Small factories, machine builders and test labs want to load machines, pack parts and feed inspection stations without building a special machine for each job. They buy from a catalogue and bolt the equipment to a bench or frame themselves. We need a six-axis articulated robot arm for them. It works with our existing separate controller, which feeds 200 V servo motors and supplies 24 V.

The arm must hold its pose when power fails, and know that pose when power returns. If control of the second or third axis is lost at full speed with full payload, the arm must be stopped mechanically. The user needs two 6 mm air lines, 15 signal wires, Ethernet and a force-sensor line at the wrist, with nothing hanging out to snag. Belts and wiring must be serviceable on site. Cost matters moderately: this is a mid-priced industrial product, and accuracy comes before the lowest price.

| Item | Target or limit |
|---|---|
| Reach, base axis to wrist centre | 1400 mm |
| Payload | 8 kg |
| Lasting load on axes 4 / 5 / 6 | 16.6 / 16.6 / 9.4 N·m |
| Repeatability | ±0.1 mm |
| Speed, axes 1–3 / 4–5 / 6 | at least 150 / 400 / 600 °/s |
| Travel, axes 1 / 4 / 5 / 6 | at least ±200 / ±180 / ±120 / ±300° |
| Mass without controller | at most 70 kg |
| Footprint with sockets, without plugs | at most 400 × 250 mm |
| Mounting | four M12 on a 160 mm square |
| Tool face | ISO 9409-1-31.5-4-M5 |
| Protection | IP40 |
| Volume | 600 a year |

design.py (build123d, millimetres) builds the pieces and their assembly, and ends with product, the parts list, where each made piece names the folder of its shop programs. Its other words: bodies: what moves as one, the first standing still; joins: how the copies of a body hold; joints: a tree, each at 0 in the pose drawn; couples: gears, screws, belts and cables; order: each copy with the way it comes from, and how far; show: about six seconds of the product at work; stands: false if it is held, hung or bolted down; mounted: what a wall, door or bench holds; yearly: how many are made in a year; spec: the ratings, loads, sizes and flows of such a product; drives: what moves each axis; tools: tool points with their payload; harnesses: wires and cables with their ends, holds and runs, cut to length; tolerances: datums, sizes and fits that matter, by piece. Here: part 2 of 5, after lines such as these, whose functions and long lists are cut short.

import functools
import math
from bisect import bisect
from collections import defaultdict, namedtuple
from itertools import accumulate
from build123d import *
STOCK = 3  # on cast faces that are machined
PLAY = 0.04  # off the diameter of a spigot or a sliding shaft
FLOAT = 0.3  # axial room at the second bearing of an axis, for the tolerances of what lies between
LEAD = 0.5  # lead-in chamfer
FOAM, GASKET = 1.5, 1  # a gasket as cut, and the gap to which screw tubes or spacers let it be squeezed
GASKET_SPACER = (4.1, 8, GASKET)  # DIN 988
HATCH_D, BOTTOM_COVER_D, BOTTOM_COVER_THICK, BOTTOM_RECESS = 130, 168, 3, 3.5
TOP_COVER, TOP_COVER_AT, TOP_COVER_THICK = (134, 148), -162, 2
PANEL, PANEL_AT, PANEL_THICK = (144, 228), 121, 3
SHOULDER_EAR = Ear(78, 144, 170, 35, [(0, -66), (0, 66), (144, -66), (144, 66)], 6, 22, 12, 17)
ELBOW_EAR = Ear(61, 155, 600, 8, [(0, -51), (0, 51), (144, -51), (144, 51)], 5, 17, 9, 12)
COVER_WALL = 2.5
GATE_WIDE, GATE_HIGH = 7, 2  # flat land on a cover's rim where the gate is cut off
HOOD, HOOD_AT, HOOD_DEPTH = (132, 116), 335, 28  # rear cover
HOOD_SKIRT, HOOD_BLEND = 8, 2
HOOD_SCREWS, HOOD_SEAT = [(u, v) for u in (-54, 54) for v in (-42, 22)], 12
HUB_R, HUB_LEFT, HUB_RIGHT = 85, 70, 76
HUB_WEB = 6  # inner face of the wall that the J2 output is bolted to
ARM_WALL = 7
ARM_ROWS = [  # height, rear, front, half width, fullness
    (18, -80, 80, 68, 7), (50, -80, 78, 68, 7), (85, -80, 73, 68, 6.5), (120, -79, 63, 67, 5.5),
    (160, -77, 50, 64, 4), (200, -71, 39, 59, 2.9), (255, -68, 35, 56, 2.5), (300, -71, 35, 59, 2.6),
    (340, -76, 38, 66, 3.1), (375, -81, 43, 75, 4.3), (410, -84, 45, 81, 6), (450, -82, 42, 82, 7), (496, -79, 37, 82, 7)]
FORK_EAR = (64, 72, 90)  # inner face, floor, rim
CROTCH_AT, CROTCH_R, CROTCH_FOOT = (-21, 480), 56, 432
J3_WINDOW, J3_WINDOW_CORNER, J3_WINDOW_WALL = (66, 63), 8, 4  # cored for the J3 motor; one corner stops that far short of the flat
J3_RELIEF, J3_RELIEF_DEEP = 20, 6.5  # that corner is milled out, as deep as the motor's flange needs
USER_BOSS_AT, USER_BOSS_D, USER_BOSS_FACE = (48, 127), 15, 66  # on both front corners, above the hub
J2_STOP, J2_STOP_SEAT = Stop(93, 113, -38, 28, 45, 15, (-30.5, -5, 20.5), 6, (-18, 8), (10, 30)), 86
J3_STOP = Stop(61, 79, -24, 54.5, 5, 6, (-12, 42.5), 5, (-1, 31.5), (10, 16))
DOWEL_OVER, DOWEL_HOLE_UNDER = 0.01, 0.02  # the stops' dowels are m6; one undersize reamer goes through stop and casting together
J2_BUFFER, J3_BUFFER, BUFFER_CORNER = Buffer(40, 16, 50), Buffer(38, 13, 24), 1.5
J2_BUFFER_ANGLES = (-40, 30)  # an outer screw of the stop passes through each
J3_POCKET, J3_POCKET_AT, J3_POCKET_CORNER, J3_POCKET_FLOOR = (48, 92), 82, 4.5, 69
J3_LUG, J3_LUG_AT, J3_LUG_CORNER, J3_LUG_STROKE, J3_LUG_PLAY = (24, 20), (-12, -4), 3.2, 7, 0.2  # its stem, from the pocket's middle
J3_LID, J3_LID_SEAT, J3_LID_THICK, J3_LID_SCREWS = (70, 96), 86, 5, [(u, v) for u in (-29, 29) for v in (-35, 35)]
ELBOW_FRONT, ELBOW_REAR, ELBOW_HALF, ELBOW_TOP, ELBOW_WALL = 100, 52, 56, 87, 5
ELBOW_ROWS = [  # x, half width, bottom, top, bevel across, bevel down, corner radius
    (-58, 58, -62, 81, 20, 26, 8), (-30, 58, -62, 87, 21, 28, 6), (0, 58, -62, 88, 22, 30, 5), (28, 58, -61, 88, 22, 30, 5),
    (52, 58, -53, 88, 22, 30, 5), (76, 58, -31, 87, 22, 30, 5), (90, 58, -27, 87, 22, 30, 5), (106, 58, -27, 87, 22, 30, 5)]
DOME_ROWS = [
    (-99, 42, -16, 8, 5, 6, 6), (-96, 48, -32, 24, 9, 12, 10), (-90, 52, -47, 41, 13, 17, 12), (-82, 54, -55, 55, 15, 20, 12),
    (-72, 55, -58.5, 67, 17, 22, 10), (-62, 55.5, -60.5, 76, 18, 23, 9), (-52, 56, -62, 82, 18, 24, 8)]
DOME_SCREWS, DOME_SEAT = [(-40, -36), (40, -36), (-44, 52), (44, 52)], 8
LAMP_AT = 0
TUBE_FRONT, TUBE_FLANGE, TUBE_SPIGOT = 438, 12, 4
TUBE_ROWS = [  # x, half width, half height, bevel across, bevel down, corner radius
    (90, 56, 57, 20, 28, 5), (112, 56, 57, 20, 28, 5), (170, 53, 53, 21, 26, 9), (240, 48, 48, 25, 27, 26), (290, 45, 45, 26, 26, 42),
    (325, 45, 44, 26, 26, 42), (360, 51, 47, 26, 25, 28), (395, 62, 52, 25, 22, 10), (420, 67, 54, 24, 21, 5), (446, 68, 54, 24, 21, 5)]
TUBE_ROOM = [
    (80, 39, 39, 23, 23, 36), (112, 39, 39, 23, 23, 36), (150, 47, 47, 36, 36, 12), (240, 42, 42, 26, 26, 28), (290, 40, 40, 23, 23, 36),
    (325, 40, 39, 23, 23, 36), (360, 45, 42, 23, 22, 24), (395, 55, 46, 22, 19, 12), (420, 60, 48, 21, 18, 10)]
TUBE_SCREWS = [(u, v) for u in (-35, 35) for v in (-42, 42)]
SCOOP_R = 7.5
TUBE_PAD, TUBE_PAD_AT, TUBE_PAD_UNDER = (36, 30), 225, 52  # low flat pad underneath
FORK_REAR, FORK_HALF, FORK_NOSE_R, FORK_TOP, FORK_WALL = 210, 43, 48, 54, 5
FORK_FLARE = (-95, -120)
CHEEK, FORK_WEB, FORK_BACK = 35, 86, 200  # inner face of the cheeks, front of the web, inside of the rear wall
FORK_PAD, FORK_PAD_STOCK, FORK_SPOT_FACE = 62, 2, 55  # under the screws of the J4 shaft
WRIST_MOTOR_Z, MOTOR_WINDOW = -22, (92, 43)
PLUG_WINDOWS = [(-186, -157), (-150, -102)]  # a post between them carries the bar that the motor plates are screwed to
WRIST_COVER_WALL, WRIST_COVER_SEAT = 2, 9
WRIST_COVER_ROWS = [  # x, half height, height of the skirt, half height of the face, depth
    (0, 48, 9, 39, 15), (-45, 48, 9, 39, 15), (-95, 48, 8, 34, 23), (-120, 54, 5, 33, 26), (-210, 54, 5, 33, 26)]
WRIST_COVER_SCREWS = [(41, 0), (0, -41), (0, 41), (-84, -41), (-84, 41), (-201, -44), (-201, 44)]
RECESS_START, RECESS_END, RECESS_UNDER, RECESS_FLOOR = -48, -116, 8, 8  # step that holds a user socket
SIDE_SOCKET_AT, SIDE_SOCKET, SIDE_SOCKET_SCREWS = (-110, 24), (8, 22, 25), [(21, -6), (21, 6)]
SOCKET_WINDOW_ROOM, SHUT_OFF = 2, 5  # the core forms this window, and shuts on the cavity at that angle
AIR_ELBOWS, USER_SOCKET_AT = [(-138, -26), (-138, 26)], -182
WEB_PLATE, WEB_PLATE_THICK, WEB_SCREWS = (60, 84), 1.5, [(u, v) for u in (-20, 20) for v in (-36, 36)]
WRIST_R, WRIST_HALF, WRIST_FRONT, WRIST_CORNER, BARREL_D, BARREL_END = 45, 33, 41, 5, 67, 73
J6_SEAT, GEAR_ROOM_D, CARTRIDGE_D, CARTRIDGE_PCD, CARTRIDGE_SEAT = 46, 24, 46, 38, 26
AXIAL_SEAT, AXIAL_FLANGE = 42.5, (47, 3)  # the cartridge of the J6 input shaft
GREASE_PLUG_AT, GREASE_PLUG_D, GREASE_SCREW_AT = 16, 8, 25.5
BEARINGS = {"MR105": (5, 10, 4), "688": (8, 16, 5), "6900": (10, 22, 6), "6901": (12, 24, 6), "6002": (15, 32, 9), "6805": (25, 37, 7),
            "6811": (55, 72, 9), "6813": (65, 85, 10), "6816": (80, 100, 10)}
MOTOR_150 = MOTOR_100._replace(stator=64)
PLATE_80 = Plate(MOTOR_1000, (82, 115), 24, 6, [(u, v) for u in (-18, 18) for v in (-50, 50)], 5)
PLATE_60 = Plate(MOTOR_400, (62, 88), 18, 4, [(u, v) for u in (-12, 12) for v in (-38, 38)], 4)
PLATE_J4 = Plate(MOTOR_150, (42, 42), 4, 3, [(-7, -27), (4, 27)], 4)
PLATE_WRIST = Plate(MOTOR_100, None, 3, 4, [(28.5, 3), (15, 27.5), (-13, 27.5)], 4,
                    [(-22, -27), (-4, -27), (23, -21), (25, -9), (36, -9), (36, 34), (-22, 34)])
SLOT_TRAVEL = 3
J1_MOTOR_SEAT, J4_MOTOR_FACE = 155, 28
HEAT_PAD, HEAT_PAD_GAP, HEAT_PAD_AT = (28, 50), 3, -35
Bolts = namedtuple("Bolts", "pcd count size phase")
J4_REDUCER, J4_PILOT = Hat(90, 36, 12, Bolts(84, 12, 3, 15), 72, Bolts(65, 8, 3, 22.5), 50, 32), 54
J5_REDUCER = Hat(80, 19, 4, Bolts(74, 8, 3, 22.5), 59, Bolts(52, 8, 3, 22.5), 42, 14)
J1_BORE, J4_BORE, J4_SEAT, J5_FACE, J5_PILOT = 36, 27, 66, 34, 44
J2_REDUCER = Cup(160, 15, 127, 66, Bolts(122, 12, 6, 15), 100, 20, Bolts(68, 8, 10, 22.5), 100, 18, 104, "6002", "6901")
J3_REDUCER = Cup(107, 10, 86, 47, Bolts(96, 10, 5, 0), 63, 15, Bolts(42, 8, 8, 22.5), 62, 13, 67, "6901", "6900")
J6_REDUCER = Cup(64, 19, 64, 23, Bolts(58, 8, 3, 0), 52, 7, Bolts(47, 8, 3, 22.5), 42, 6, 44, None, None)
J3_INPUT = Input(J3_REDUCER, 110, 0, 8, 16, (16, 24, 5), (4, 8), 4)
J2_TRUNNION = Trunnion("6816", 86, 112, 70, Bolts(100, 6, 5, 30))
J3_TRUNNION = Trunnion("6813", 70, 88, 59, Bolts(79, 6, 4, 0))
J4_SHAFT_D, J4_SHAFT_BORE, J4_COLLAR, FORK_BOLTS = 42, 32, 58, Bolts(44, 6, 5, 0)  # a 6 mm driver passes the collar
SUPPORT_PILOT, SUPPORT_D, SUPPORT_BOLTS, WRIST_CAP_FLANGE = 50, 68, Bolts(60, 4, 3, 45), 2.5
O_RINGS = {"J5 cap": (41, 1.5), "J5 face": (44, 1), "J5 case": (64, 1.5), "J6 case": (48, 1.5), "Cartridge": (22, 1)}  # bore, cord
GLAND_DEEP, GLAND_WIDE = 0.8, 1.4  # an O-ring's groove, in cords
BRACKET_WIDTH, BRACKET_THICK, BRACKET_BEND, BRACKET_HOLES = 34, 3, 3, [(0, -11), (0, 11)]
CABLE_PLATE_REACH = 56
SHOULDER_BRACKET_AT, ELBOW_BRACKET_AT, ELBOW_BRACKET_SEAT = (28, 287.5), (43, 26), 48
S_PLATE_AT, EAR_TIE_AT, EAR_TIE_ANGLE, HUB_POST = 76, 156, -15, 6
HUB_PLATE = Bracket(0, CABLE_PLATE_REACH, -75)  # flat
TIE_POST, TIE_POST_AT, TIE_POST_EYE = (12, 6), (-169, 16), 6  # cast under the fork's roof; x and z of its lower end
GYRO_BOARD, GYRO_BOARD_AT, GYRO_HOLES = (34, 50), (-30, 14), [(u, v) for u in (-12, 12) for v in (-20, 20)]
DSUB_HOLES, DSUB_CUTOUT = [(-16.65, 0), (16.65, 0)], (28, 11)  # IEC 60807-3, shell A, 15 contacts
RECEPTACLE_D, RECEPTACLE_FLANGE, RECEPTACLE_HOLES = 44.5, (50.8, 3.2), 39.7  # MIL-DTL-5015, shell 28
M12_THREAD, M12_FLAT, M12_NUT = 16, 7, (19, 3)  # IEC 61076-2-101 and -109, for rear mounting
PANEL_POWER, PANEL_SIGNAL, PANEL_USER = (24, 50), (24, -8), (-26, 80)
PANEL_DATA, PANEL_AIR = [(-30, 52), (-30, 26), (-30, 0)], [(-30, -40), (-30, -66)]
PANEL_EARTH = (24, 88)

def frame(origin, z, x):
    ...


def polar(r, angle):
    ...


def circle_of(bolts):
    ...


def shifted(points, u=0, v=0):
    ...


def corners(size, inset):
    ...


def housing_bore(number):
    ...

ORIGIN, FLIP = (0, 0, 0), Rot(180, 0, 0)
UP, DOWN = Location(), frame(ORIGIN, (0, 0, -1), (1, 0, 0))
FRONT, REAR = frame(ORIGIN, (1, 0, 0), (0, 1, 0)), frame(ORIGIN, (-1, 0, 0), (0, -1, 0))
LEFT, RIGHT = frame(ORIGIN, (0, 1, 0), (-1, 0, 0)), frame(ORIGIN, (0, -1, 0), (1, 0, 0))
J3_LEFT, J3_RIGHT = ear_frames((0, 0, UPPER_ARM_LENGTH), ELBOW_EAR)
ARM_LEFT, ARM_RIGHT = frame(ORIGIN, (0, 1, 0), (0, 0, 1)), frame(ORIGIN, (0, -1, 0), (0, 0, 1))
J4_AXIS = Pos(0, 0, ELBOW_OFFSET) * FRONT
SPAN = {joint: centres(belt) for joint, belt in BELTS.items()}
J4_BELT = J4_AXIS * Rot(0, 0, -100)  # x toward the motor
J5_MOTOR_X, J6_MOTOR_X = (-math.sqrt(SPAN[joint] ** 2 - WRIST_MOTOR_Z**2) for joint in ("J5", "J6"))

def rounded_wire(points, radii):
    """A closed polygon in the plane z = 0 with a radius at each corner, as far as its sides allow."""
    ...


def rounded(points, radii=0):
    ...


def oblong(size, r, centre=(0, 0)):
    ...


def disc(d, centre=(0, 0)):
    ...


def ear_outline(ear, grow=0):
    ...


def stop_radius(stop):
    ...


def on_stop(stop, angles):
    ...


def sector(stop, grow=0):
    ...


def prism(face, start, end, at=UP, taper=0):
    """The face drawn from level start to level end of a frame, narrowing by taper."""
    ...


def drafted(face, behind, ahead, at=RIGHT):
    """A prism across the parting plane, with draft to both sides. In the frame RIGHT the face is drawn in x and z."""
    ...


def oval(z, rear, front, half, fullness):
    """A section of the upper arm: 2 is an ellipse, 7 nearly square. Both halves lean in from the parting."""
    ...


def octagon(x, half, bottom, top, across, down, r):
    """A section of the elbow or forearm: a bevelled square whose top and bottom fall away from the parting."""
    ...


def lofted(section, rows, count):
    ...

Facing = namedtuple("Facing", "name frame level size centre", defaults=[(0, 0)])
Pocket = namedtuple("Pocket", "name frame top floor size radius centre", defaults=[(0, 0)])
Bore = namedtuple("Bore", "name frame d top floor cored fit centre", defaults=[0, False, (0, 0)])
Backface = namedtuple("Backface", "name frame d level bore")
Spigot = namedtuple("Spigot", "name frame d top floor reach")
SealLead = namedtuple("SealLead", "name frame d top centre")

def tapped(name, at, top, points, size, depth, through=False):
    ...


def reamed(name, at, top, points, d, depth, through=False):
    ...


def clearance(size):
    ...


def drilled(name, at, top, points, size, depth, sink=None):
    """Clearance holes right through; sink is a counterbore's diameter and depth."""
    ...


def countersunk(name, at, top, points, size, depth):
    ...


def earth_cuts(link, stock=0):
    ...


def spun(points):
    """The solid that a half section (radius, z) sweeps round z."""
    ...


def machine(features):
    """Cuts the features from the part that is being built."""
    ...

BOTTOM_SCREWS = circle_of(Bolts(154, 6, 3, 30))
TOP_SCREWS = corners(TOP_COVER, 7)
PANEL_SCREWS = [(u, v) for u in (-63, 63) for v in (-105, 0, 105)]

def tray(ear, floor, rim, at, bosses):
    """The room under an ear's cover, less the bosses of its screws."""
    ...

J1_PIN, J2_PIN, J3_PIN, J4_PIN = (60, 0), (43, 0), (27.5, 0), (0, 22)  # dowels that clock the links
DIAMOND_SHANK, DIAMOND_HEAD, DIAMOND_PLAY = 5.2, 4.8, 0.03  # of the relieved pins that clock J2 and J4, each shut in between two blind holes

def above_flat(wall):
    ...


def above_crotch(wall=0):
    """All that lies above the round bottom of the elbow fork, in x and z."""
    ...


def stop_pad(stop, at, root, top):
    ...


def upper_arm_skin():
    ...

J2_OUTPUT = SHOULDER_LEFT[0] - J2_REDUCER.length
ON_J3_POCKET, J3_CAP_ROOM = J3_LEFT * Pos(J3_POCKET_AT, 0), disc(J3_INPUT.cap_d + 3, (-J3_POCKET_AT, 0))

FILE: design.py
@functools.cache
def upper_arm_room():
    ear, seat = ELBOW_EAR, BEARINGS[J2_TRUNNION.bearing]
    rows = [(z, rear + ARM_WALL, front - ARM_WALL, half - ARM_WALL, n) for z, rear, front, half, n in ARM_ROWS[1:]]
    with BuildSketch() as walls:  # of the pocket for the J3 buffers, open toward the reducer
        Rectangle(J3_LID[0], 2 * ear.r)
        RectangleRounded(*(size - 4 for size in J3_POCKET), J3_POCKET_CORNER, mode=Mode.SUBTRACT)
        add([J3_CAP_ROOM, oblong((30, 40), 0, (-J3_LID[0] / 2, 0))], mode=Mode.SUBTRACT)
    with BuildPart() as room:
        add(lofted(oval, rows, 20))
        add(prism(above_crotch(ARM_WALL - 1), -100, 100, RIGHT), mode=Mode.SUBTRACT)
        add(prism(disc(J2_REDUCER.body + 22), HUB_WEB - STOCK, 100, ARM_LEFT), mode=Mode.SUBTRACT)
        add([prism(disc(14, spot), 50, HUB_LEFT, ARM_LEFT) for spot in on_stop(J2_STOP, J2_STOP.screws[::2])], mode=Mode.SUBTRACT)
        add([prism(ear_outline(ear, 2), FORK_EAR[0] - 1, 100, side) for side in (J3_LEFT, J3_RIGHT)], mode=Mode.SUBTRACT)
        add(prism(disc(2 * HUB_R - 16), seat[2] + 3 - HUB_RIGHT, HUB_WEB - STOCK, ARM_LEFT * Rot(0, 0, 180)))
        add(prism(disc(38), -HUB_WEB, HUB_POST + 2, ARM_RIGHT), mode=Mode.SUBTRACT)
        add(prism(disc(seat[1] - 12), 50, HUB_RIGHT + 12, ARM_RIGHT))
        add(prism(disc(J2_REDUCER.body - 1), J2_OUTPUT + 2 * STOCK, HUB_LEFT + 12, ARM_LEFT))
        motor_room = disc(2 * (CROTCH_R - ARM_WALL - 1), (CROTCH_AT[0], CROTCH_AT[1] + 3)) - above_flat(ARM_WALL - 2)
        add(prism(motor_room.face(), 2 - FORK_EAR[0], FORK_EAR[0] - 6, RIGHT))
        add(prism(disc(82, (ear.length + 11, 0)), 40, FORK_EAR[1] + 6, J3_RIGHT))
        add(prism(oblong(J3_WINDOW, J3_WINDOW_CORNER, (SPAN["J3"], 0)), 50, 80, J3_LEFT) - prism(above_flat(J3_WINDOW_WALL), -100, 100, RIGHT))
        add(prism(disc(J3_REDUCER.body - 2 * STOCK), FORK_EAR[0] - 4, 80, J3_LEFT))
        add(prism(disc(J3_TRUNNION.collar - 2 * STOCK), FORK_EAR[0] - 4, 80, J3_RIGHT))
        add(tray(ear, FORK_EAR[1] + 2, FORK_EAR[2], J3_LEFT, ear.screws[2:]) - prism(walls.face(), FORK_EAR[1], J3_LID_SEAT + 2, ON_J3_POCKET))
        add(tray(ear, FORK_EAR[1] + 2, FORK_EAR[2], J3_RIGHT, ear.screws))
    return room.part


J2_BUFFER_SEATS = {side: ARM_LEFT * Rot(0, 0, angle) * Pos(stop_radius(J2_STOP), 0) for side, angle in zip((-1, 1), J2_BUFFER_ANGLES)}
ON_EAR_PLATE = J3_RIGHT * Pos(EAR_TIE_AT, 0, FORK_EAR[1]) * Rot(0, 0, EAR_TIE_ANGLE) * Pos(-CABLE_PLATE_REACH, 0)
ON_HUB_POST = ARM_RIGHT * Pos(0, 0, HUB_POST) * Rot(0, 0, 60)
HUB_PLUG = Rot(0, 80, 0) * Pos(0, 13, 0) * FRONT
UPPER_ARM_CUTS = [
    Facing("left rim", J3_LEFT, FORK_EAR[2], (290, 130), (ELBOW_EAR.length / 2, 0)),
    Facing("stop seat", ARM_LEFT, J2_STOP_SEAT, (58, 150), (97, -8)),
    Bore("hub face", ARM_LEFT, 2 * HUB_R + 4, HUB_LEFT + STOCK, HUB_LEFT, J2_REDUCER.body - 1),
    *(Pocket("buffer seat", at, J2_STOP_SEAT, HUB_LEFT, (J2_BUFFER.wide + 26, J2_BUFFER.long + 10), 10.5, (0, 5 * side)) for side, at in J2_BUFFER_SEATS.items()),
    Bore("J2 reducer room", ARM_LEFT, J2_REDUCER.body + 4, HUB_LEFT, J2_OUTPUT + 2 * STOCK, J2_REDUCER.body - 1),
    Bore("J2 reducer room floor", ARM_LEFT, J2_REDUCER.body + 4, J2_OUTPUT + 2 * STOCK, J2_OUTPUT + 3),
    Bore("J2 output seat", ARM_LEFT, J2_REDUCER.output_d, J2_OUTPUT + 3, J2_OUTPUT, 0, True),
    Bore("J3 flange seat", J3_LEFT, J3_INPUT.cap_d + 1, FORK_EAR[1] + 2, FORK_EAR[1], J3_REDUCER.body - 2 * STOCK),
    Bore("J3 pilot", J3_LEFT, J3_REDUCER.body, FORK_EAR[1], FORK_EAR[0] - 1, J3_REDUCER.body - 2 * STOCK, True),
    Pocket("motor plate seat", J3_LEFT, FORK_EAR[1] + 2, FORK_EAR[1], (68, 90), 19, (SPAN["J3"], 0)),
    Pocket("motor flange relief", J3_LEFT, FORK_EAR[1], FORK_EAR[1] - J3_RELIEF_DEEP, (J3_RELIEF, J3_RELIEF), J3_WINDOW_CORNER,
           (SPAN["J3"] - (J3_WINDOW[0] - J3_RELIEF) / 2, (J3_WINDOW[1] - J3_RELIEF) / 2)),
    drilled("J2 output", ARM_LEFT, J2_OUTPUT, circle_of(J2_REDUCER.output_bolts), 10, J2_OUTPUT - HUB_WEB + STOCK),
    reamed("J2 dowel", ARM_LEFT, J2_OUTPUT, [J2_PIN], 5 - DOWEL_HOLE_UNDER, DIAMOND_SHANK),
    tapped("stop", ARM_LEFT, J2_STOP_SEAT, on_stop(J2_STOP, J2_STOP.screws[1:2]), J2_STOP.size, 16.5),
    tapped("stop and buffers", ARM_LEFT, HUB_LEFT, on_stop(J2_STOP, J2_STOP.screws[::2]), J2_STOP.size, 15.5),
    reamed("stop dowels", ARM_LEFT, J2_STOP_SEAT, on_stop(J2_STOP, J2_STOP.dowels), J2_STOP.dowel[0] - DOWEL_HOLE_UNDER, J2_STOP.dowel[1] - J2_STOP.thick),
    tapped("J3 case", J3_LEFT, FORK_EAR[1], circle_of(J3_REDUCER.bolts), 5, 9, True),
    tapped("motor plate", J3_LEFT, FORK_EAR[1], shifted(PLATE_60.slots, SPAN["J3"]), 4, 11, True),
    Pocket("buffer lid seat", ON_J3_POCKET, FORK_EAR[2], J3_LID_SEAT, (J3_LID[0] + 14, J3_LID[1] + 2), 6.5),
    Pocket("buffer pocket", ON_J3_POCKET, J3_LID_SEAT, J3_POCKET_FLOOR, J3_POCKET, J3_POCKET_CORNER),
    Pocket("stop lug window", ON_J3_POCKET, J3_POCKET_FLOOR, FORK_EAR[0] - 1, (J3_LUG[0], J3_LUG[1] + 2 * J3_LUG_STROKE), J3_LUG_CORNER, J3_LUG_AT),
    tapped("buffer lid", ON_J3_POCKET, J3_LID_SEAT, J3_LID_SCREWS, 5, 10),
    tapped("left cover", J3_LEFT, FORK_EAR[2], ELBOW_EAR.screws[2:], 4, 10.5),
    Facing("right rim", J3_RIGHT, FORK_EAR[2], (290, 130), (ELBOW_EAR.length / 2, 0)),
    Facing("hub face", ARM_RIGHT, HUB_RIGHT, (180, 180)),
    Bore("hub opening", ARM_RIGHT, 94, HUB_RIGHT, HUB_RIGHT - 14, 88),
    Bore("J2 support bearing seat", ARM_RIGHT, housing_bore("6816"), HUB_RIGHT, HUB_RIGHT - BEARINGS["6816"][2], 94, True),
    Bore("cable plate post", ARM_RIGHT, 44, HUB_POST + 2, HUB_POST),
    *(Bore("J2 screw seat", ARM_RIGHT, 21, STOCK - HUB_WEB, -HUB_WEB, 0, False, point) for point in circle_of(J2_REDUCER.output_bolts)),
    Bore("trunnion seat", J3_RIGHT, J3_TRUNNION.flange_d + 2, FORK_EAR[1] + 2, FORK_EAR[1], J3_TRUNNION.collar - 2 * STOCK),
    Bore("trunnion bore", J3_RIGHT, J3_TRUNNION.collar, FORK_EAR[1], FORK_EAR[0] - 1, J3_TRUNNION.collar - 2 * STOCK, True),
    Pocket("cable plate seat", ON_EAR_PLATE, 2, 0, (50, 38), 6.5, (14, 0)),
    tapped("hub cable plate", ON_HUB_POST, 0, BRACKET_HOLES, 4, 7.5),
    tapped("trunnion", J3_RIGHT, FORK_EAR[1], circle_of(J3_TRUNNION.bolts), 4, 9, True),
    tapped("cable plate", ON_EAR_PLATE, 0, BRACKET_HOLES, 4, 9, True),
    tapped("right cover", J3_RIGHT, FORK_EAR[2], ELBOW_EAR.screws, 4, 10.5),
    *earth_cuts("Upper arm", 2),
    *(tapped("user boss", at, USER_BOSS_FACE, [(way * USER_BOSS_AT[0], USER_BOSS_AT[1])], 4, 8) for at, way in ((LEFT, -1), (RIGHT, 1))),
    tapped("calibration plug", HUB_PLUG, HUB_R + 1, [(0, 0)], 8, 11)]


def make_upper_arm():
    with BuildPart() as arm:
        add(upper_arm_skin())
        add(upper_arm_room(), mode=Mode.SUBTRACT)
        machine(UPPER_ARM_CUTS)
    return arm.part


# ================================================================ elbow housing
J3_OUTPUT = FORK_EAR[1] + J3_REDUCER.flange - J3_REDUCER.length
J3_WEB = J3_OUTPUT - 9
J4_PLATE_SEAT = J4_MOTOR_FACE + PLATE_J4.thick
HEAT_BED = J4_BELT * Pos(SPAN["J4"] + MOTOR_150.side / 2 + HEAT_PAD_GAP, 0, J4_MOTOR_FACE + HEAT_PAD_AT) * REAR
ON_ELBOW_BRACKET = REAR * Pos(*ELBOW_BRACKET_AT, ELBOW_BRACKET_SEAT)
J4_PLATE_SCREWS = [(-p.Y, p.Z) for p in ((J4_BELT * Pos(SPAN["J4"] + u, v)).position for u, v in PLATE_J4.slots)]


@functools.cache
def elbow_skin():
    with BuildPart() as skin:
        add(lofted(octagon, ELBOW_ROWS, 24))
        add(drafted(rounded([(-ELBOW_REAR - STOCK, -90), (ELBOW_FRONT + STOCK, -90), (ELBOW_FRONT + STOCK, 110), (-ELBOW_REAR - STOCK, 110)]), 70, 70), mode=Mode.INTERSECT)
        add([prism(disc(102), side * 30, side * (ELBOW_HALF + 2.5), RIGHT, 2) for side in (-1, 1)])
        add(stop_pad(J3_STOP, RIGHT, 0, -ELBOW_HALF - 2.5))
    return skin.part


@functools.cache
def elbow_room():
    wall, seat = ELBOW_WALL, BEARINGS[J3_TRUNNION.bearing]
    rows = [(x, half - wall - 2, bottom + wall, top - wall - 2, across - 4, down - 4, 8) for x, half, bottom, top, across, down, _ in ELBOW_ROWS[:5]]
    rows = [(-ELBOW_REAR - 12, *rows[0][1:]), *rows[1:-1], (J4_SEAT - 14, *rows[-1][1:])]
    with BuildPart() as room:
        add(lofted(octagon, rows, 10))
        add(prism(disc(100), J3_WEB - 2, 70, LEFT), mode=Mode.SUBTRACT)
        add(prism(sector(J3_STOP._replace(inner=45, skew=0), 3), -40, -70, RIGHT), mode=Mode.SUBTRACT)  # metal under the stop
        add(prism(disc(seat[1] + 10), ELBOW_HALF - seat[2] - 2, 70, RIGHT), mode=Mode.SUBTRACT)
        add([prism(oblong((24, 11), 5, (u + math.copysign(6.5, u), v)), ELBOW_REAR - 16, 80, REAR) for u, v in DOME_SCREWS], mode=Mode.SUBTRACT)
        add([prism(oblong((28, 12), 5, (u + math.copysign(8, u), v)), -J4_SEAT, 2 - J4_PLATE_SEAT, REAR) for u, v in J4_PLATE_SCREWS], mode=Mode.SUBTRACT)
        shelf = [(-60, -11), (-13, -11), (-13, 95), (-60, 95)]  # carries the gyro board and the earth screw
        add(prism(rounded(shelf, 5), ELBOW_REAR - 8, 80, REAR), mode=Mode.SUBTRACT)
        add(prism(oblong((22, BRACKET_WIDTH), 3, (5, 0)), -7, 2, ON_ELBOW_BRACKET), mode=Mode.SUBTRACT)
        add(prism(oblong([size + 4 for size in HEAT_PAD], 3), -15, 0, HEAT_BED), mode=Mode.SUBTRACT)
        add(prism(disc(56), J4_MOTOR_FACE + 1, J4_SEAT + 5, J4_AXIS))
        add(prism(disc(J4_REDUCER.d - 2 * STOCK), J4_SEAT + 2, ELBOW_FRONT + 12, J4_AXIS))
        add(prism(disc(J3_REDUCER.body - 2), J3_OUTPUT + 5, 70, LEFT))
        add(prism(disc(seat[1] - 10), ELBOW_HALF - seat[2] - 3, 70, RIGHT))
    return room.part


ELBOW_CUTS = [
    Facing("left side", LEFT, ELBOW_HALF, (170, 130), (-24, 6)),
    Bore("J3 reducer room", LEFT, J3_REDUCER.body + 3, ELBOW_HALF, J3_OUTPUT + 5, J3_REDUCER.body - 2),
    Bore("J3 reducer room floor", LEFT, J3_REDUCER.body + 3, J3_OUTPUT + 5, J3_OUTPUT + 3),
    Bore("J3 output seat", LEFT, J3_REDUCER.output_d, J3_OUTPUT + 3, J3_OUTPUT, 0, True),
    drilled("J3 output", LEFT, J3_OUTPUT, circle_of(J3_REDUCER.output_bolts), 8, 11),
    reamed("J3 dowel", LEFT, J3_OUTPUT, [J3_PIN], 5, 6.2),
    tapped("stop", LEFT, ELBOW_HALF, [(-u, v) for u, v in on_stop(J3_STOP, J3_STOP.screws)], J3_STOP.size, 11.5),
    reamed("stop dowels", LEFT, ELBOW_HALF, [(-u, v) for u, v in on_stop(J3_STOP, J3_STOP.dowels)], J3_STOP.dowel[0] - DOWEL_HOLE_UNDER, J3_STOP.dowel[1] - J3_STOP.thick),
    Facing("right side", RIGHT, ELBOW_HALF, (170, 130), (24, 6)),
    Bore("cable opening", RIGHT, 80, ELBOW_HALF, ELBOW_HALF - 13, 75),
    Bore("J3 support bearing seat", RIGHT, housing_bore("6813"), ELBOW_HALF, ELBOW_HALF - BEARINGS["6813"][2], 80, True),
    Bore("J3 screw seats", RIGHT, 60, 2 - J3_WEB, -J3_WEB),
    Facing("front", J4_AXIS, ELBOW_FRONT, (125, 125)),
    Bore("J4 seat", J4_AXIS, J4_REDUCER.d, ELBOW_FRONT, J4_SEAT, 56, True),
    tapped("J4 case", J4_AXIS, J4_SEAT, circle_of(J4_REDUCER.outer_bolts), 3, 7),
    tapped("forearm tube", J4_AXIS, ELBOW_FRONT, TUBE_SCREWS, 6, 15),
    Facing("rear", REAR, ELBOW_REAR, (125, 155), (0, 10)),
    *(Pocket("motor plate seat", J4_BELT * FLIP, 2 - J4_PLATE_SEAT, -J4_PLATE_SEAT, (21, 24), 8.5, (SPAN["J4"] + u, math.copysign(5, v) - v)) for u, v in PLATE_J4.slots),
    tapped("motor plate", REAR, -J4_PLATE_SEAT, J4_PLATE_SCREWS, 4, 10),
    tapped("cover", REAR, ELBOW_REAR, DOME_SCREWS, 4, 10.5),
    Pocket("bracket seat", ON_ELBOW_BRACKET, 2, 0, (16, BRACKET_WIDTH + 6), 3.2, (-1.5, 0)),
    tapped("bracket", ON_ELBOW_BRACKET, 0, BRACKET_HOLES, 4, 7, True),
    tapped("gyro board", REAR, ELBOW_REAR, shifted(GYRO_HOLES, *GYRO_BOARD_AT), 3, 9.5, True),
    *earth_cuts("Elbow housing"),
    Bore("lamp seat", UP, 22, ELBOW_TOP + 1, ELBOW_TOP - 0.5, 0, False, (LAMP_AT, 0)),
    tapped("lamp", UP, ELBOW_TOP - 0.5, [(LAMP_AT, 0)], 12, 6, True)]


def make_elbow_housing():
    with BuildPart() as housing:
        add(elbow_skin())
        add(elbow_room(), mode=Mode.SUBTRACT)
        machine(ELBOW_CUTS)
    return housing.part


# ================================================================ forearm tube
def tube_section(x, half, high, across, down, r):
    return octagon(x, half, -high, high, across, down, r)


@functools.cache
def tube_skin():
    rear, front = ELBOW_FRONT - TUBE_SPIGOT - STOCK, TUBE_FRONT + STOCK + 0.5
    flange = drafted(oblong((2 * (TUBE_FLANGE + STOCK), 200), 0, (ELBOW_FRONT, 0)), 90, 90)
    with BuildPart() as skin:
        add(lofted(tube_section, TUBE_ROWS, 18))
        add(drafted(rounded([(rear, -70), (front, -70), (front, 70), (rear, 70)]), 80, 80), mode=Mode.INTERSECT)
        for u, v in TUBE_SCREWS:
            a, b = math.copysign(1, u), math.copysign(1, v)
            scoop = [(-SCOOP_R, -SCOOP_R), (40, -SCOOP_R - 6), (40, 30), (-SCOOP_R - 4, 30)]
            scoop = prism(rounded([(u + a * y, v + b * z) for y, z in scoop], [SCOOP_R + 1.5, 0, 0, 0]), ELBOW_FRONT, 320, FRONT)
            add(scoop - flange, mode=Mode.SUBTRACT)
        add(drafted(oblong((TUBE_PAD[0], 16), 2, (TUBE_PAD_AT, 8 - TUBE_PAD_UNDER)), TUBE_PAD[1] / 2, TUBE_PAD[1] / 2))
    return skin.part


@functools.cache
def tube_room():
    with BuildPart() as room:
        add(lofted(tube_section, TUBE_ROOM, 16))
        add(prism(disc(62), TUBE_FRONT - 30, TUBE_FRONT + 14, FRONT))
    return room.part


NOSE_SEAT = TUBE_FRONT - BEARINGS["6811"][2] - 1
TUBE_CUTS = [
    Facing("rear end", REAR, TUBE_SPIGOT - ELBOW_FRONT, (125, 125)),
    Spigot("pilot", REAR, J4_REDUCER.d - PLAY, TUBE_SPIGOT - ELBOW_FRONT, -ELBOW_FRONT, 70),
    drilled("screws", REAR, -ELBOW_FRONT, TUBE_SCREWS, 6, TUBE_FLANGE + 3),
    Facing("nose", FRONT, TUBE_FRONT, (145, 115)),
    Bore("nose opening", FRONT, 67, TUBE_FRONT, TUBE_FRONT - 19, 62),
    Bore("nose bearing seat", FRONT, housing_bore("6811"), TUBE_FRONT, NOSE_SEAT - FLOAT, 67, True),
    *(Pocket("screw seat", at, 56, 29, (16, 32), 3.2, (way * (ELBOW_FRONT + TUBE_FLANGE + 8), v)) for at, way in ((LEFT, -1), (RIGHT, 1)) for v in (-49.5, 49.5))]


def make_forearm_tube():
    with BuildPart() as tube:
        add(tube_skin())
        add(tube_room(), mode=Mode.SUBTRACT)
        machine(TUBE_CUTS)
    return tube.part


# ================================================================ wrist fork
MOTOR_WINDOW_AT = ((J5_MOTOR_X + J6_MOTOR_X) / 2, WRIST_MOTOR_Z)


def fork_outline(grow=0, rear=FORK_REAR):
    nose, top = FORK_NOSE_R + grow, FORK_TOP + grow
    side = [(0, nose), (FORK_FLARE[0], nose), (FORK_FLARE[1], top), (-rear, top)]
    with BuildSketch() as sketch:
        with BuildLine():
            Polyline(*side, *((x, -z) for x, z in side[::-1]))
            ThreePointArc((0, -nose), (nose, 0), (0, nose))
        make_face()
    return sketch.face()


def fork_gap():
    return prism(oblong((200, 2 * CHEEK), 3, (100 - FORK_WEB, 0)), -80, 80)


@functools.cache
def fork_skin():
    with BuildPart() as skin:
        add(drafted(fork_outline(1, FORK_REAR + STOCK), FORK_HALF + 2, FORK_HALF + 2))
        add(fork_gap(), mode=Mode.SUBTRACT)
        add(prism(disc(J5_REDUCER.inner_d + 3), J5_FACE - 2, CHEEK + 1, LEFT))  # seat of the reducer
        add(drafted(rounded([(-190, 52), (-128, 52), (-130, 56.5), (-190, 56.5)]), 33, 33))  # stock for the seat of the user fittings
        add(drafted(rounded([(-209, 50), (-192, 50), (-198, 66), (-203, 66)], [0, 0, 2, 2]), 24, 24))  # guard behind the user socket
    return skin.part


@functools.cache
def fork_room():
    front, top = -FORK_WEB - 7, FORK_TOP - FORK_WALL
    side = [(front, FORK_NOSE_R - 4), (FORK_FLARE[1], top), (2 - FORK_BACK, top)]
    with BuildSketch() as inside:
        add(rounded([*side, *((x, -z) for x, z in side[::-1])], 4))
        with Locations(*((x - 2, z + math.copysign(3, z)) for x, z in WRIST_COVER_SCREWS[-2:])):
            RectangleRounded(15, 17, 5, mode=Mode.SUBTRACT)
    with BuildSketch() as windows:
        add(oblong([size - 4 for size in MOTOR_WINDOW], 4, MOTOR_WINDOW_AT))
        add([oblong((end - start, 31), 6, ((start + end) / 2, 27)) for start, end in PLUG_WINDOWS])
    with BuildPart() as room:
        add(prism(inside.face(), -CHEEK, CHEEK, RIGHT))
        add(prism(disc(FORK_PAD), FORK_BACK - 2 - FORK_PAD_STOCK, FORK_BACK, REAR), mode=Mode.SUBTRACT)
        add([prism(face, -FORK_HALF - 12, FORK_HALF + 12, RIGHT) for face in windows.faces()])
        add([prism(oblong((16, 30), 0, (x, 5)), 0, side * (FORK_HALF + 12), RIGHT) for x, side in ((J5_MOTOR_X - 1, 1), (J6_MOTOR_X + 1, -1))])  # for the encoder plugs
        add(prism(disc(54), front - 2, 6 - FORK_WEB, FRONT))  # lets a driver reach the screws of the J4 shaft
        add(prism(disc(J4_SHAFT_BORE - 5), FORK_BACK - 5, FORK_REAR + 14, REAR))
        add(prism(disc(J5_PILOT - 5), J5_FACE - 6, FORK_HALF + 12, LEFT))
        add(prism(disc(SUPPORT_PILOT - 5), CHEEK - 4, FORK_HALF + 12, RIGHT))
        add(prism(oblong((TIE_POST[0], 80), 3, (TIE_POST_AT[0], TIE_POST_AT[1] + 40)), -TIE_POST[1] / 2, TIE_POST[1] / 2, RIGHT), mode=Mode.SUBTRACT)
    return room.part


FORK_SEAT = FORK_REAR - 2

FORK_CUTS = [
    Facing("left side", LEFT, FORK_HALF, (275, 120), (82, 0)),
    Bore("J5 pilot", LEFT, J5_PILOT, FORK_HALF, J5_FACE - 3, J5_PILOT - 5, True),
    Backface("J5 reducer seat", LEFT, J5_REDUCER.inner_d + 7, J5_FACE, J5_PILOT),
    drilled("J5 reducer", LEFT, FORK_HALF, circle_of(J5_REDUCER.inner_bolts), 3, 11),
    tapped("J5 motor plate", LEFT, FORK_HALF, shifted(PLATE_WRIST.slots, -J5_MOTOR_X, WRIST_MOTOR_Z), 4, 8, True),
    *earth_cuts("Wrist fork"),
    drilled("tie eye", LEFT, TIE_POST[1] / 2, [(-TIE_POST_AT[0], TIE_POST_AT[1] + TIE_POST_EYE)], 5, TIE_POST[1]),
    tapped("left cover and socket", LEFT, FORK_HALF, [(-x, z) for x, z in WRIST_COVER_SCREWS + shifted(SIDE_SOCKET_SCREWS, *SIDE_SOCKET_AT)], 3, 8, True),
    Facing("right side", RIGHT, FORK_HALF, (275, 120), (-82, 0)),
    Bore("support pilot", RIGHT, SUPPORT_PILOT, FORK_HALF, CHEEK - 1, SUPPORT_PILOT - 5, True),
    *(Pocket("motor window", at, FORK_HALF, CHEEK - 1, MOTOR_WINDOW, 4.5, (way * MOTOR_WINDOW_AT[0], WRIST_MOTOR_Z)) for at, way in ((LEFT, -1), (RIGHT, 1))),
    tapped("J6 motor plate", RIGHT, FORK_HALF, shifted(PLATE_WRIST.slots, J6_MOTOR_X, WRIST_MOTOR_Z), 4, 8, True),
    tapped("right cover, socket and support", RIGHT, FORK_HALF, WRIST_COVER_SCREWS + shifted(SIDE_SOCKET_SCREWS, *SIDE_SOCKET_AT) + circle_of(SUPPORT_BOLTS), 3, 8, True),
    Facing("rear", REAR, FORK_REAR, (100, 120)),
    Bore("J4 shaft seat", REAR, BEARINGS["6811"][0], FORK_REAR, FORK_SEAT, J4_SHAFT_BORE - 5, True),
    Bore("cable hole", REAR, J4_SHAFT_BORE, FORK_SEAT, FORK_BACK - 5, J4_SHAFT_BORE - 5),
    Backface("J4 screw seats", REAR, FORK_SPOT_FACE, FORK_BACK - 2, J4_SHAFT_BORE),
    drilled("J4 shaft", REAR, FORK_SEAT, circle_of(FORK_BOLTS), 5, 10),
    reamed("J4 dowel", REAR, FORK_SEAT, [J4_PIN], 5, 6),
    tapped("web plate", FRONT, -FORK_WEB, WEB_SCREWS, 3, 7, True),
    Pocket("user seat", UP, FORK_TOP + 2.5, FORK_TOP - 0.5, (64, 76), 6.5, (-159, 0)),
    Pocket("user socket", UP, FORK_TOP - 0.5, FORK_TOP - 7, DSUB_CUTOUT[::-1], 2.5, (USER_SOCKET_AT, 0)),
    tapped("user socket", UP, FORK_TOP - 0.5, [(USER_SOCKET_AT, u) for u, _ in DSUB_HOLES], 3, 5, True),
    tapped("air elbows", UP, FORK_TOP - 0.5, AIR_ELBOWS, 12, 5, True)]


def make_wrist_fork():
    with BuildPart() as fork:
        add(fork_skin())
        add(fork_room(), mode=Mode.SUBTRACT)
        machine(FORK_CUTS)
    return fork.part


J5_SEAT = J5_FACE - J5_REDUCER.length
J6_CASE_SCREWS = [(u, v) for u, v in circle_of(J6_REDUCER.bolts) if abs(v) > 1]
CARTRIDGE_SCREWS = circle_of(Bolts(CARTRIDGE_PCD, 4, 3, 45))
AXIAL_SCREWS = circle_of(Bolts(CARTRIDGE_PCD, 4, 3, 0))[1:]  # a fourth would break into the seat of the J5 reducer
WRIST_CUTS = [
    Bore("J5 seat", LEFT, J5_REDUCER.d, WRIST_HALF, J5_SEAT, 0, True),
    Bore("J5 shaft bearing seat", LEFT, housing_bore("MR105"), J5_SEAT, J5_SEAT - BEARINGS["MR105"][2], 0, True),
    Bore("J5 shaft relief", LEFT, 8, J5_SEAT - BEARINGS["MR105"][2], J5_SEAT - BEARINGS["MR105"][2] - 0.5),
    tapped("J5 case", LEFT, J5_SEAT, circle_of(J5_REDUCER.outer_bolts), 3, 6),
    Bore("cartridge seat", RIGHT, CARTRIDGE_D + 1, WRIST_HALF, CARTRIDGE_SEAT),
    Bore("cross bore", RIGHT, GEAR_ROOM_D, CARTRIDGE_SEAT, 0, 0, True),
    tapped("cartridge", RIGHT, CARTRIDGE_SEAT, CARTRIDGE_SCREWS, 3, 7),
    Bore("J6 seat", FRONT, J6_REDUCER.d, BARREL_END, J6_SEAT, 0, True),
    Bore("J6 O-ring seat", FRONT, O_RINGS["J6 case"][0] + 3.5, J6_SEAT, J6_SEAT - GLAND_DEEP * O_RINGS["J6 case"][1]),
    Bore("cartridge recess", FRONT, AXIAL_FLANGE[0] + 0.5, J6_SEAT, AXIAL_SEAT),
    Bore("axial bore", FRONT, GEAR_ROOM_D, AXIAL_SEAT, 7.5, 0, True),
    Bore("gear relief", FRONT, 19, 7.5, 5.8),
    tapped("J6 case", FRONT, J6_SEAT, J6_CASE_SCREWS, 3, 8),
    tapped("axial cartridge", FRONT, AXIAL_SEAT, AXIAL_SCREWS, 3, 6),
    Bore("grease plug seat", DOWN, GREASE_PLUG_D + 4.5, WRIST_R, WRIST_R - 1.5, 0, False, (GREASE_PLUG_AT, 0)),
    reamed("grease way", DOWN, WRIST_R - 1.5, [(GREASE_PLUG_AT, 0)], GREASE_PLUG_D, 34, True),
    SealLead("plug O-ring", DOWN, GREASE_PLUG_D, WRIST_R - 1.5, (GREASE_PLUG_AT, 0)),
    tapped("plug keeper", DOWN, WRIST_R, [(GREASE_SCREW_AT, 0)], 4, 8.5)]


def make_wrist_housing():
    with BuildPart() as housing:
        with BuildSketch(Plane.XZ):
            with BuildLine():
                ThreePointArc((0, WRIST_R), (-WRIST_R, 0), (0, -WRIST_R))
                FilletPolyline((0, -WRIST_R), (WRIST_FRONT, -WRIST_R), (WRIST_FRONT, WRIST_R), (0, WRIST_R), radius=WRIST_CORNER)
            make_face()
        extrude(amount=WRIST_HALF, both=True)
        add(prism(disc(BARREL_D), WRIST_FRONT, BARREL_END, FRONT))
        chamfer(housing.edges().sort_by(Axis.X)[-1], LEAD)
        machine(WRIST_CUTS)
    return housing.part


# ================================================================ moulded covers
# Each stands on its rim at z = 0. Its forms are the outside, which the cavity shapes, and the room, which the core shapes.
HOOD_GATE, DOME_GATE, WRIST_GATE = (HOOD[0] / 2, 0), (ELBOW_HALF, 10), (0.2 - FORK_REAR, 0)


def ear_gate(ear):
    return ear.length + ear.r, 0


def off_rim(edge):
    return edge.center().Z > 1


def tube_radius(size, wall):
    return clearance(size) / 2 + wall - 0.5


def with_screw_wells(outside, room, screws, size, seat, wall, gate, root=0):
    """Sinks a well for each screw's head into the outside. The tube under it reaches through the gasket and stands on the metal.
    root: the radius with which a well joins the inside of the wall."""
    well, hole, lean = size + 0.4, clearance(size) / 2, math.tan(math.radians(1.5))
    tube, step = tube_radius(size, wall), seat - wall
    foot = spun([(0, -GASKET), (tube - GASKET * lean, -GASKET), (tube, 0), (0, 0)])
    boss = spun([(0, 0), (tube, 0), (tube + step * lean, step), (well + wall - 0.5, step), (well + wall - 0.5 + 60 * lean, step + 60), (0, step + 60)])
    with BuildPart() as cavity_side:
        add(outside)
        add(prism(oblong((1.5, GATE_WIDE), 0, (gate[0] - math.copysign(0.75, gate[0]), gate[1])), 0, GATE_HIGH))
        with Locations(*screws):
            add(spun([(0, seat), (well, seat), (well + 60 * lean, seat + 60), (0, seat + 60)]), mode=Mode.SUBTRACT)
            add(foot)
    with BuildPart() as core_side:
        add(room)
        for spot in screws:
            add(Pos(*spot) * boss, mode=Mode.SUBTRACT)
            if root:
                fillet(core_side.edges(Select.NEW).filter_by(off_rim), root)
        box = outside.bounding_box()
        add(prism(oblong((box.size.X + 4, box.size.Y + 4), 0, (box.center().X, box.center().Y)), -3, 0))
        with Locations(*screws):
            add(foot, mode=Mode.SUBTRACT)
            add(spun([(0, -2), (hole + (seat + 3) * lean, -2), (hole, seat + 1), (0, seat + 1)]))
    return cavity_side.part, core_side.part


def shell(forms):
    with BuildPart() as cover:
        add(forms[0])
        add(forms[1], mode=Mode.SUBTRACT)
    return cover.part


def cushion(face, height, edge):
    with BuildPart() as solid:
        extrude(face, height, taper=3)
        fillet(solid.edges().group_by(Axis.Z)[-1], edge)
    return solid.part


def ear_cover_forms(ear):
    outside = cushion(ear_outline(ear), ear.height, ear.edge)
    room = cushion(ear_outline(ear, -COVER_WALL), ear.height - COVER_WALL, ear.edge - COVER_WALL)
    return with_screw_wells(outside, room, ear.screws, 4, ear.seat, COVER_WALL, ear_gate(ear))


def make_shoulder_cover():
    return shell(ear_cover_forms(SHOULDER_EAR))


def make_upper_arm_cover():
    return shell(ear_cover_forms(ELBOW_EAR))


def hood_body(inset):
    """A skirt that turns through a round knee into the sloping sides. Each section: level, offset, width, height, corner radius."""
    rim = (0, 0, HOOD[0] - 2 * inset, HOOD[1] - 2.2 * inset, 10 - inset)
    knee = (HOOD_SKIRT, 0, rim[2] - 1, rim[3] - 1, rim[4])
    top = (HOOD_DEPTH - inset, -8 + 0.4 * inset, HOOD[0] - 14 - 1.4 * inset, HOOD[1] - 20 - 1.4 * inset, 16 - inset)
    below, above = ([a + (b - a) * HOOD_BLEND / abs(end[0] - HOOD_SKIRT) for a, b in zip(knee, end)] for end in (rim, top))
    crown = [(a + 2 * b + c) / 4 for a, b, c in zip(below, knee, above)]
    with BuildPart() as solid:
        for sections in ((rim, below), (below, crown, above), (above, top)):
            for level, offset, *sizes in sections:
                with BuildSketch(Plane((0, offset, level))):
                    RectangleRounded(*sizes)
            loft()
        fillet(solid.edges().group_by(Axis.Z)[-1], 7 - inset)
    return solid.part


def hood_forms():
    return with_screw_wells(hood_body(0), hood_body(COVER_WALL), HOOD_SCREWS, 4, HOOD_SEAT, COVER_WALL, HOOD_GATE)


def make_shoulder_hood():
    return shell(hood_forms())


ON_DOME = REAR * Pos(0, 0, ELBOW_REAR)


def dome_rows(wall):
    """The dome's rows, moved inward square to its curve about the elbow axis."""
    radius = -DOME_ROWS[0][0]
    rows = [(x * (1 - wall / radius), half - wall * min(1, 0.4 + (x + radius) / 15), bottom + wall * min(1, (bottom / 60) ** 2),
             top * (1 - wall / radius), across - 0.4 * wall, down - 0.4 * wall, r - 0.6 * wall) for x, half, bottom, top, across, down, r in DOME_ROWS]
    return rows


def dome_forms():
    outside, room = (ON_DOME.inverse() * lofted(octagon, dome_rows(wall), 12) for wall in (0, COVER_WALL))
    return with_screw_wells(outside, room, DOME_SCREWS, 4, DOME_SEAT, COVER_WALL, DOME_GATE, root=COVER_WALL / 4)


def make_elbow_cover():
    return shell(dome_forms())


def wrist_cover_body(inset):
    """The right cover's outside or room: x along the fork, y up, z outward."""
    def half_section(half, skirt, face, depth):
        return [(half - inset, 0), (half - inset - 0.05 * skirt, skirt - 0.4 * inset), (face - 0.4 * inset, depth - inset)]

    r, sections = 5 - inset, []
    for x, *row in WRIST_COVER_ROWS:
        side = half_section(*row)
        sections.append(FRONT * Pos(0, 0, x) * rounded_wire([*side, *((-u, v) for u, v in side[::-1])], [0, r, r, r, r, 0]))
    nose, depth = half_section(*WRIST_COVER_ROWS[0][1:]), WRIST_COVER_ROWS[0][4]
    slope = (depth + 1.5 - RECESS_FLOOR) / (RECESS_START - RECESS_END)
    recess = [(RECESS_END - inset, RECESS_FLOOR - inset), (RECESS_START + 20, depth + 1.5 + 20 * slope - inset), (RECESS_START + 20, 40), (RECESS_END - inset - 1.5, 40)]
    with BuildPart() as step:
        add(prism(rounded(recess), -70, 70, RIGHT))
        add(prism(rounded([(RECESS_UNDER + 1.5 - inset, 0), (70, 0), (70, 45), (RECESS_UNDER - 2 - inset, 45)]), -130, 0, FRONT), mode=Mode.INTERSECT)
        corner = step.vertices().sort_by_distance((RECESS_END, RECESS_UNDER, RECESS_FLOOR))[0]
        fillet(step.edges().sort_by_distance(corner)[:3], WRIST_COVER_WALL / 2 + inset)
    with BuildPart() as solid:
        add(Solid.make_loft(sections, ruled=True))
        with BuildSketch(Plane.YZ):
            add(rounded([(0, 0), *nose, (0, depth - inset)], [0, 0, r, r, 0]))
        revolve(axis=Axis(ORIGIN, (0, 0, -1)), revolution_arc=180)
        add(prism(rounded([(inset + 0.2 - FORK_REAR, -1), (inset + 1.6 - FORK_REAR, 40), (-230, 40), (-230, -1)]), -70, 70, RIGHT), mode=Mode.SUBTRACT)
        if inset:
            fillet(solid.edges(Select.NEW).filter_by(off_rim), inset / 4)
        add(step.part, mode=Mode.SUBTRACT)
        if inset:
            fillet(solid.edges(Select.NEW), inset / 4)
    return solid.part


@functools.cache
def wrist_cover_forms():
    with BuildPart() as room:
        add(wrist_cover_body(WRIST_COVER_WALL))
        add(prism(oblong([size + SOCKET_WINDOW_ROOM for size in SIDE_SOCKET[:2]], 2, SIDE_SOCKET_AT), 3, 12, taper=SHUT_OFF))
    return with_screw_wells(wrist_cover_body(0), room.part, WRIST_COVER_SCREWS, 3, WRIST_COVER_SEAT, WRIST_COVER_WALL, WRIST_GATE)


def make_right_wrist_cover():
    return shell(wrist_cover_forms())


def left_wrist_cover_forms():
    return [form.mirror(Plane.YZ) for form in wrist_cover_forms()]


def make_left_wrist_cover():
    return shell(left_wrist_cover_forms())


# ================================================================ gaskets
def gasket(outline, inside, screws, stop_r=tube_radius(4, COVER_WALL)):
    with BuildPart() as seal:
        with BuildSketch():
            add(outline)
            add(inside, mode=Mode.SUBTRACT)
            with Locations(*screws):
                Circle(stop_r + 3.25)
                Circle(stop_r + 0.05, mode=Mode.SUBTRACT)
            add(outline, mode=Mode.INTERSECT)
        extrude(amount=FOAM)
    return seal.part


def make_shoulder_gasket():
    return gasket(ear_outline(SHOULDER_EAR), ear_outline(SHOULDER_EAR, -SHOULDER_EAR.rim - 1), SHOULDER_EAR.screws)


def make_upper_arm_gasket():
    return gasket(ear_outline(ELBOW_EAR), ear_outline(ELBOW_EAR, -ELBOW_EAR.rim), ELBOW_EAR.screws)


def make_hood_gasket():
    return gasket(oblong(HOOD, 10), oblong((HOOD[0] - 14, HOOD[1] - 8), 6), HOOD_SCREWS)


def make_elbow_gasket():
    _, half, bottom, top, across, down, r = DOME_ROWS[-1]
    outline, inside = (Face(FRONT.inverse() * octagon(0, half - w, bottom + w, top - w, across - w / 2, down - w / 2, r)) for w in (0, ELBOW_WALL + 1))
    return gasket(outline, inside, DOME_SCREWS)


def make_wrist_gasket():
    return gasket(fork_outline(), fork_outline(-4, FORK_REAR - 7), WRIST_COVER_SCREWS, tube_radius(3, WRIST_COVER_WALL))


def make_top_gasket():
    return gasket(oblong(TOP_COVER, 6), oblong((TOP_COVER[0] - 14, TOP_COVER[1] - 20), 6), TOP_SCREWS, GASKET_SPACER[1] / 2)


def make_panel_gasket():
    return gasket(oblong(PANEL, 8), oblong((PANEL[0] - 28, PANEL[1] - 28), 6), PANEL_SCREWS, GASKET_SPACER[1] / 2)


# ================================================================ plates and brackets
def plate(outline, thick, cuts=()):
    with BuildPart() as sheet:
        with BuildSketch():
            add(outline)
        extrude(amount=thick)
        machine(cuts)
    return sheet.part


def top_cover_outline():
    with BuildSketch() as sketch:
        RectangleRounded(*TOP_COVER, 6)
        with Locations(*TOP_SCREWS):
            Circle(clearance(4) / 2, mode=Mode.SUBTRACT)
    return sketch.face()


def make_top_cover():
    return plate(top_cover_outline(), TOP_COVER_THICK)


def web_plate_outline():
    with BuildSketch() as sketch:
        RectangleRounded(*WEB_PLATE, 4)
        with Locations(*WEB_SCREWS):
            Circle(clearance(3) / 2, mode=Mode.SUBTRACT)
    return sketch.face()


def make_web_plate():
    return plate(web_plate_outline(), WEB_PLATE_THICK)


BOTTOM_COVER_CUTS = [countersunk("screws", UP, BOTTOM_COVER_THICK, BOTTOM_SCREWS, 3, BOTTOM_COVER_THICK)]


def make_bottom_cover():
    return plate(disc(BOTTOM_COVER_D), BOTTOM_COVER_THICK, BOTTOM_COVER_CUTS)


RECEPTACLE_SCREWS = corners((RECEPTACLE_HOLES, RECEPTACLE_HOLES), 0)
PANEL_CUTS = [
    tapped("air unions", UP, PANEL_THICK, PANEL_AIR, 12, PANEL_THICK, True),
    tapped("earth", UP, PANEL_THICK, [PANEL_EARTH], 4, PANEL_THICK, True),
    tapped("user socket", UP, PANEL_THICK, shifted(DSUB_HOLES, *PANEL_USER), 3, PANEL_THICK, True)]


def flatted_thread(play=0):
    """The flat keeps an M12 socket from turning while its nut is tightened."""
    return (disc(M12_THREAD + 2 * play) & oblong((30, 30), 0, (M12_FLAT + play - 15, 0))).face()


def panel_outline():
    with BuildSketch() as sketch:
        RectangleRounded(*PANEL, 8)
        with Locations(*PANEL_SCREWS):
            Circle(2.5, mode=Mode.SUBTRACT)
        with Locations(PANEL_USER):
            RectangleRounded(*DSUB_CUTOUT, 2.5, mode=Mode.SUBTRACT)
        with Locations(PANEL_POWER, PANEL_SIGNAL):
            Circle(RECEPTACLE_D / 2 + 0.25, mode=Mode.SUBTRACT)
            with Locations(*RECEPTACLE_SCREWS):
                Circle(clearance(3) / 2, mode=Mode.SUBTRACT)
        with Locations(*PANEL_DATA):
            add(flatted_thread(0.15), mode=Mode.SUBTRACT)
    return sketch.face()


def make_connector_plate():
    return plate(panel_outline(), PANEL_THICK, PANEL_CUTS)


def motor_screws(motor):
    return circle_of(Bolts(motor.pcd, 4, motor.screw, 45))


def motor_plate_outline(spec):
    with BuildSketch() as sketch:
        if spec.outline:
            add(rounded(spec.outline, spec.corner))
        else:
            RectangleRounded(*spec.size, spec.corner)
            for u, v in spec.slots:
                if abs(v) > spec.size[1] / 2:
                    add(oblong((15, 20), 4, (u, v - math.copysign(4, v))))
        Circle(spec.motor.pilot / 2 + 0.15, mode=Mode.SUBTRACT)
        with Locations(*spec.slots):
            SlotCenterToCenter(SLOT_TRAVEL, clearance(spec.screw), mode=Mode.SUBTRACT)
    return sketch.face()


def motor_plate_cuts(spec):
    return [tapped("motor", UP, spec.thick, motor_screws(spec.motor), spec.motor.screw, spec.thick, True)]


def make_large_motor_plate():
    return plate(motor_plate_outline(PLATE_80), PLATE_80.thick, motor_plate_cuts(PLATE_80))


def make_j3_motor_plate():
    return plate(motor_plate_outline(PLATE_60), PLATE_60.thick, motor_plate_cuts(PLATE_60))


def make_j4_motor_plate():
    return plate(motor_plate_outline(PLATE_J4), PLATE_J4.thick, motor_plate_cuts(PLATE_J4))


def make_wrist_motor_plate():
    return plate(motor_plate_outline(PLATE_WRIST), PLATE_WRIST.thick, motor_plate_cuts(PLATE_WRIST))


def stop_cuts(stop):
    return [countersunk("screws", UP, stop.thick, on_stop(stop, stop.screws), stop.size, stop.thick),
            reamed("dowels", UP, stop.thick, on_stop(stop, stop.dowels), stop.dowel[0] - DOWEL_HOLE_UNDER, stop.thick, True)]


def make_j2_stop():
    return plate(sector(J2_STOP), J2_STOP.thick, stop_cuts(J2_STOP))


def make_j3_stop():
    return plate(sector(J3_STOP), J3_STOP.thick, stop_cuts(J3_STOP))


def buffer(spec, cuts=()):
    """A length of strip along z, about its middle."""
    with BuildPart() as block:
        with BuildSketch():
            RectangleRounded(spec.wide, spec.high, BUFFER_CORNER)
        extrude(amount=spec.long / 2, both=True)
        machine(cuts)
    return block.part


J2_BUFFER_HOLES = shifted(on_stop(J2_STOP, [J2_BUFFER_ANGLES[-1] - J2_STOP.screws[-1]]), -stop_radius(J2_STOP))
J2_BUFFER_CUTS = [drilled("screw", RIGHT, J2_BUFFER.high / 2, J2_BUFFER_HOLES, J2_STOP.size, J2_BUFFER.high)]


def make_j2_buffer():
    return buffer(J2_BUFFER, J2_BUFFER_CUTS)


def make_j3_buffer():
    return buffer(J3_BUFFER)


J3_LUG_HEAD, J3_LUG_THICK = (J3_POCKET[0] - J3_LUG_PLAY, J3_POCKET[1] - 2 * J3_BUFFER.long), J3_LID_SEAT - J3_POCKET_FLOOR - J3_LUG_PLAY
J3_LUG_STEM, J3_LUG_REACH = (J3_LUG[0] - J3_LUG_PLAY, J3_LUG[1]), J3_POCKET_FLOOR - ELBOW_HALF - 1


def make_j3_stop_lug():
    with BuildPart() as lug:
        with BuildSketch():
            RectangleRounded(*J3_LUG_HEAD, J3_LUG_CORNER)
        extrude(amount=J3_LUG_THICK)
        with BuildSketch():
            with Locations(J3_LUG_AT):
                RectangleRounded(*J3_LUG_STEM, J3_LUG_CORNER)
        extrude(amount=-J3_LUG_REACH)
    return lug.part


def buffer_lid_outline():
    with BuildSketch() as sketch:
        RectangleRounded(*J3_LID, 4)
        add(J3_CAP_ROOM, mode=Mode.SUBTRACT)
        with Locations(*J3_LID_SCREWS):
            Circle(clearance(5) / 2, mode=Mode.SUBTRACT)
    return sketch.face()


def make_j3_buffer_lid():
    return plate(buffer_lid_outline(), J3_LID_THICK)


def cable_plate_outline():
    """A foot for two screws and a tongue whose head keeps the tie on."""
    half, neck = BRACKET_WIDTH / 2, CABLE_PLATE_REACH + 6
    side = [(-7, half), (10, half), (neck - 12, 5), (neck, 5), (neck, 9), (neck + 6, 9)]
    with BuildSketch() as sketch:
        add(rounded([*side, *((u, -v) for u, v in side[::-1])], 1.8))
        with Locations(*BRACKET_HOLES):
            Circle(clearance(4) / 2, mode=Mode.SUBTRACT)
    return sketch.face()


def make_cable_plate():
    return plate(cable_plate_outline(), BRACKET_THICK)


BRACKET_TAIL, BRACKET_TIP = 5.5, 13


def tie_slots(spec):
    """Two slots with the bridge between them that the tie goes round; x runs along the leg."""
    with BuildSketch() as sketch:
        with Locations(polar(6, spec.angle + 90), polar(6, spec.angle - 90)):
            SlotOverall(12, 4, rotation=spec.angle)
    return sketch.faces()


def hub_plate_outline():
    half, end = BRACKET_WIDTH / 2, HUB_PLATE.leg + BRACKET_TIP
    with BuildSketch() as sketch:
        add(rounded([(-7, half), (end, half - 4), (end, 4 - half), (-7, -half)], 4))
        add([Pos(HUB_PLATE.leg, 0) * slot for slot in tie_slots(HUB_PLATE)], mode=Mode.SUBTRACT)
        with Locations(*BRACKET_HOLES):
            Circle(clearance(4) / 2, mode=Mode.SUBTRACT)
    return sketch.face()


def make_hub_cable_plate():
    return plate(hub_plate_outline(), BRACKET_THICK)


def bracket(spec):
    t, r, end = BRACKET_THICK, BRACKET_BEND, -spec.leg - BRACKET_TIP
    with BuildPart() as bent:
        with BuildSketch(Plane.XZ):
            add(rounded([(-BRACKET_TAIL, 0), (spec.foot, 0), (spec.foot, end), (spec.foot + t, end), (spec.foot + t, t), (-BRACKET_TAIL, t)], [0, r, 0, 0, r + t, 0]))
        extrude(amount=BRACKET_WIDTH / 2, both=True)
        fillet(bent.edges().filter_by(Axis.X).group_by(Axis.Z)[0], 6)
        fillet(bent.edges().filter_by(Axis.Z).group_by(Axis.X)[0], 2)
        with Locations(*BRACKET_HOLES):
            Hole(clearance(4) / 2, 2 * t)
        add([prism(slot, -1, t + 1, frame((spec.foot, 0, -spec.leg), (1, 0, 0), (0, 0, -1))) for slot in tie_slots(spec)], mode=Mode.SUBTRACT)
    return bent.part
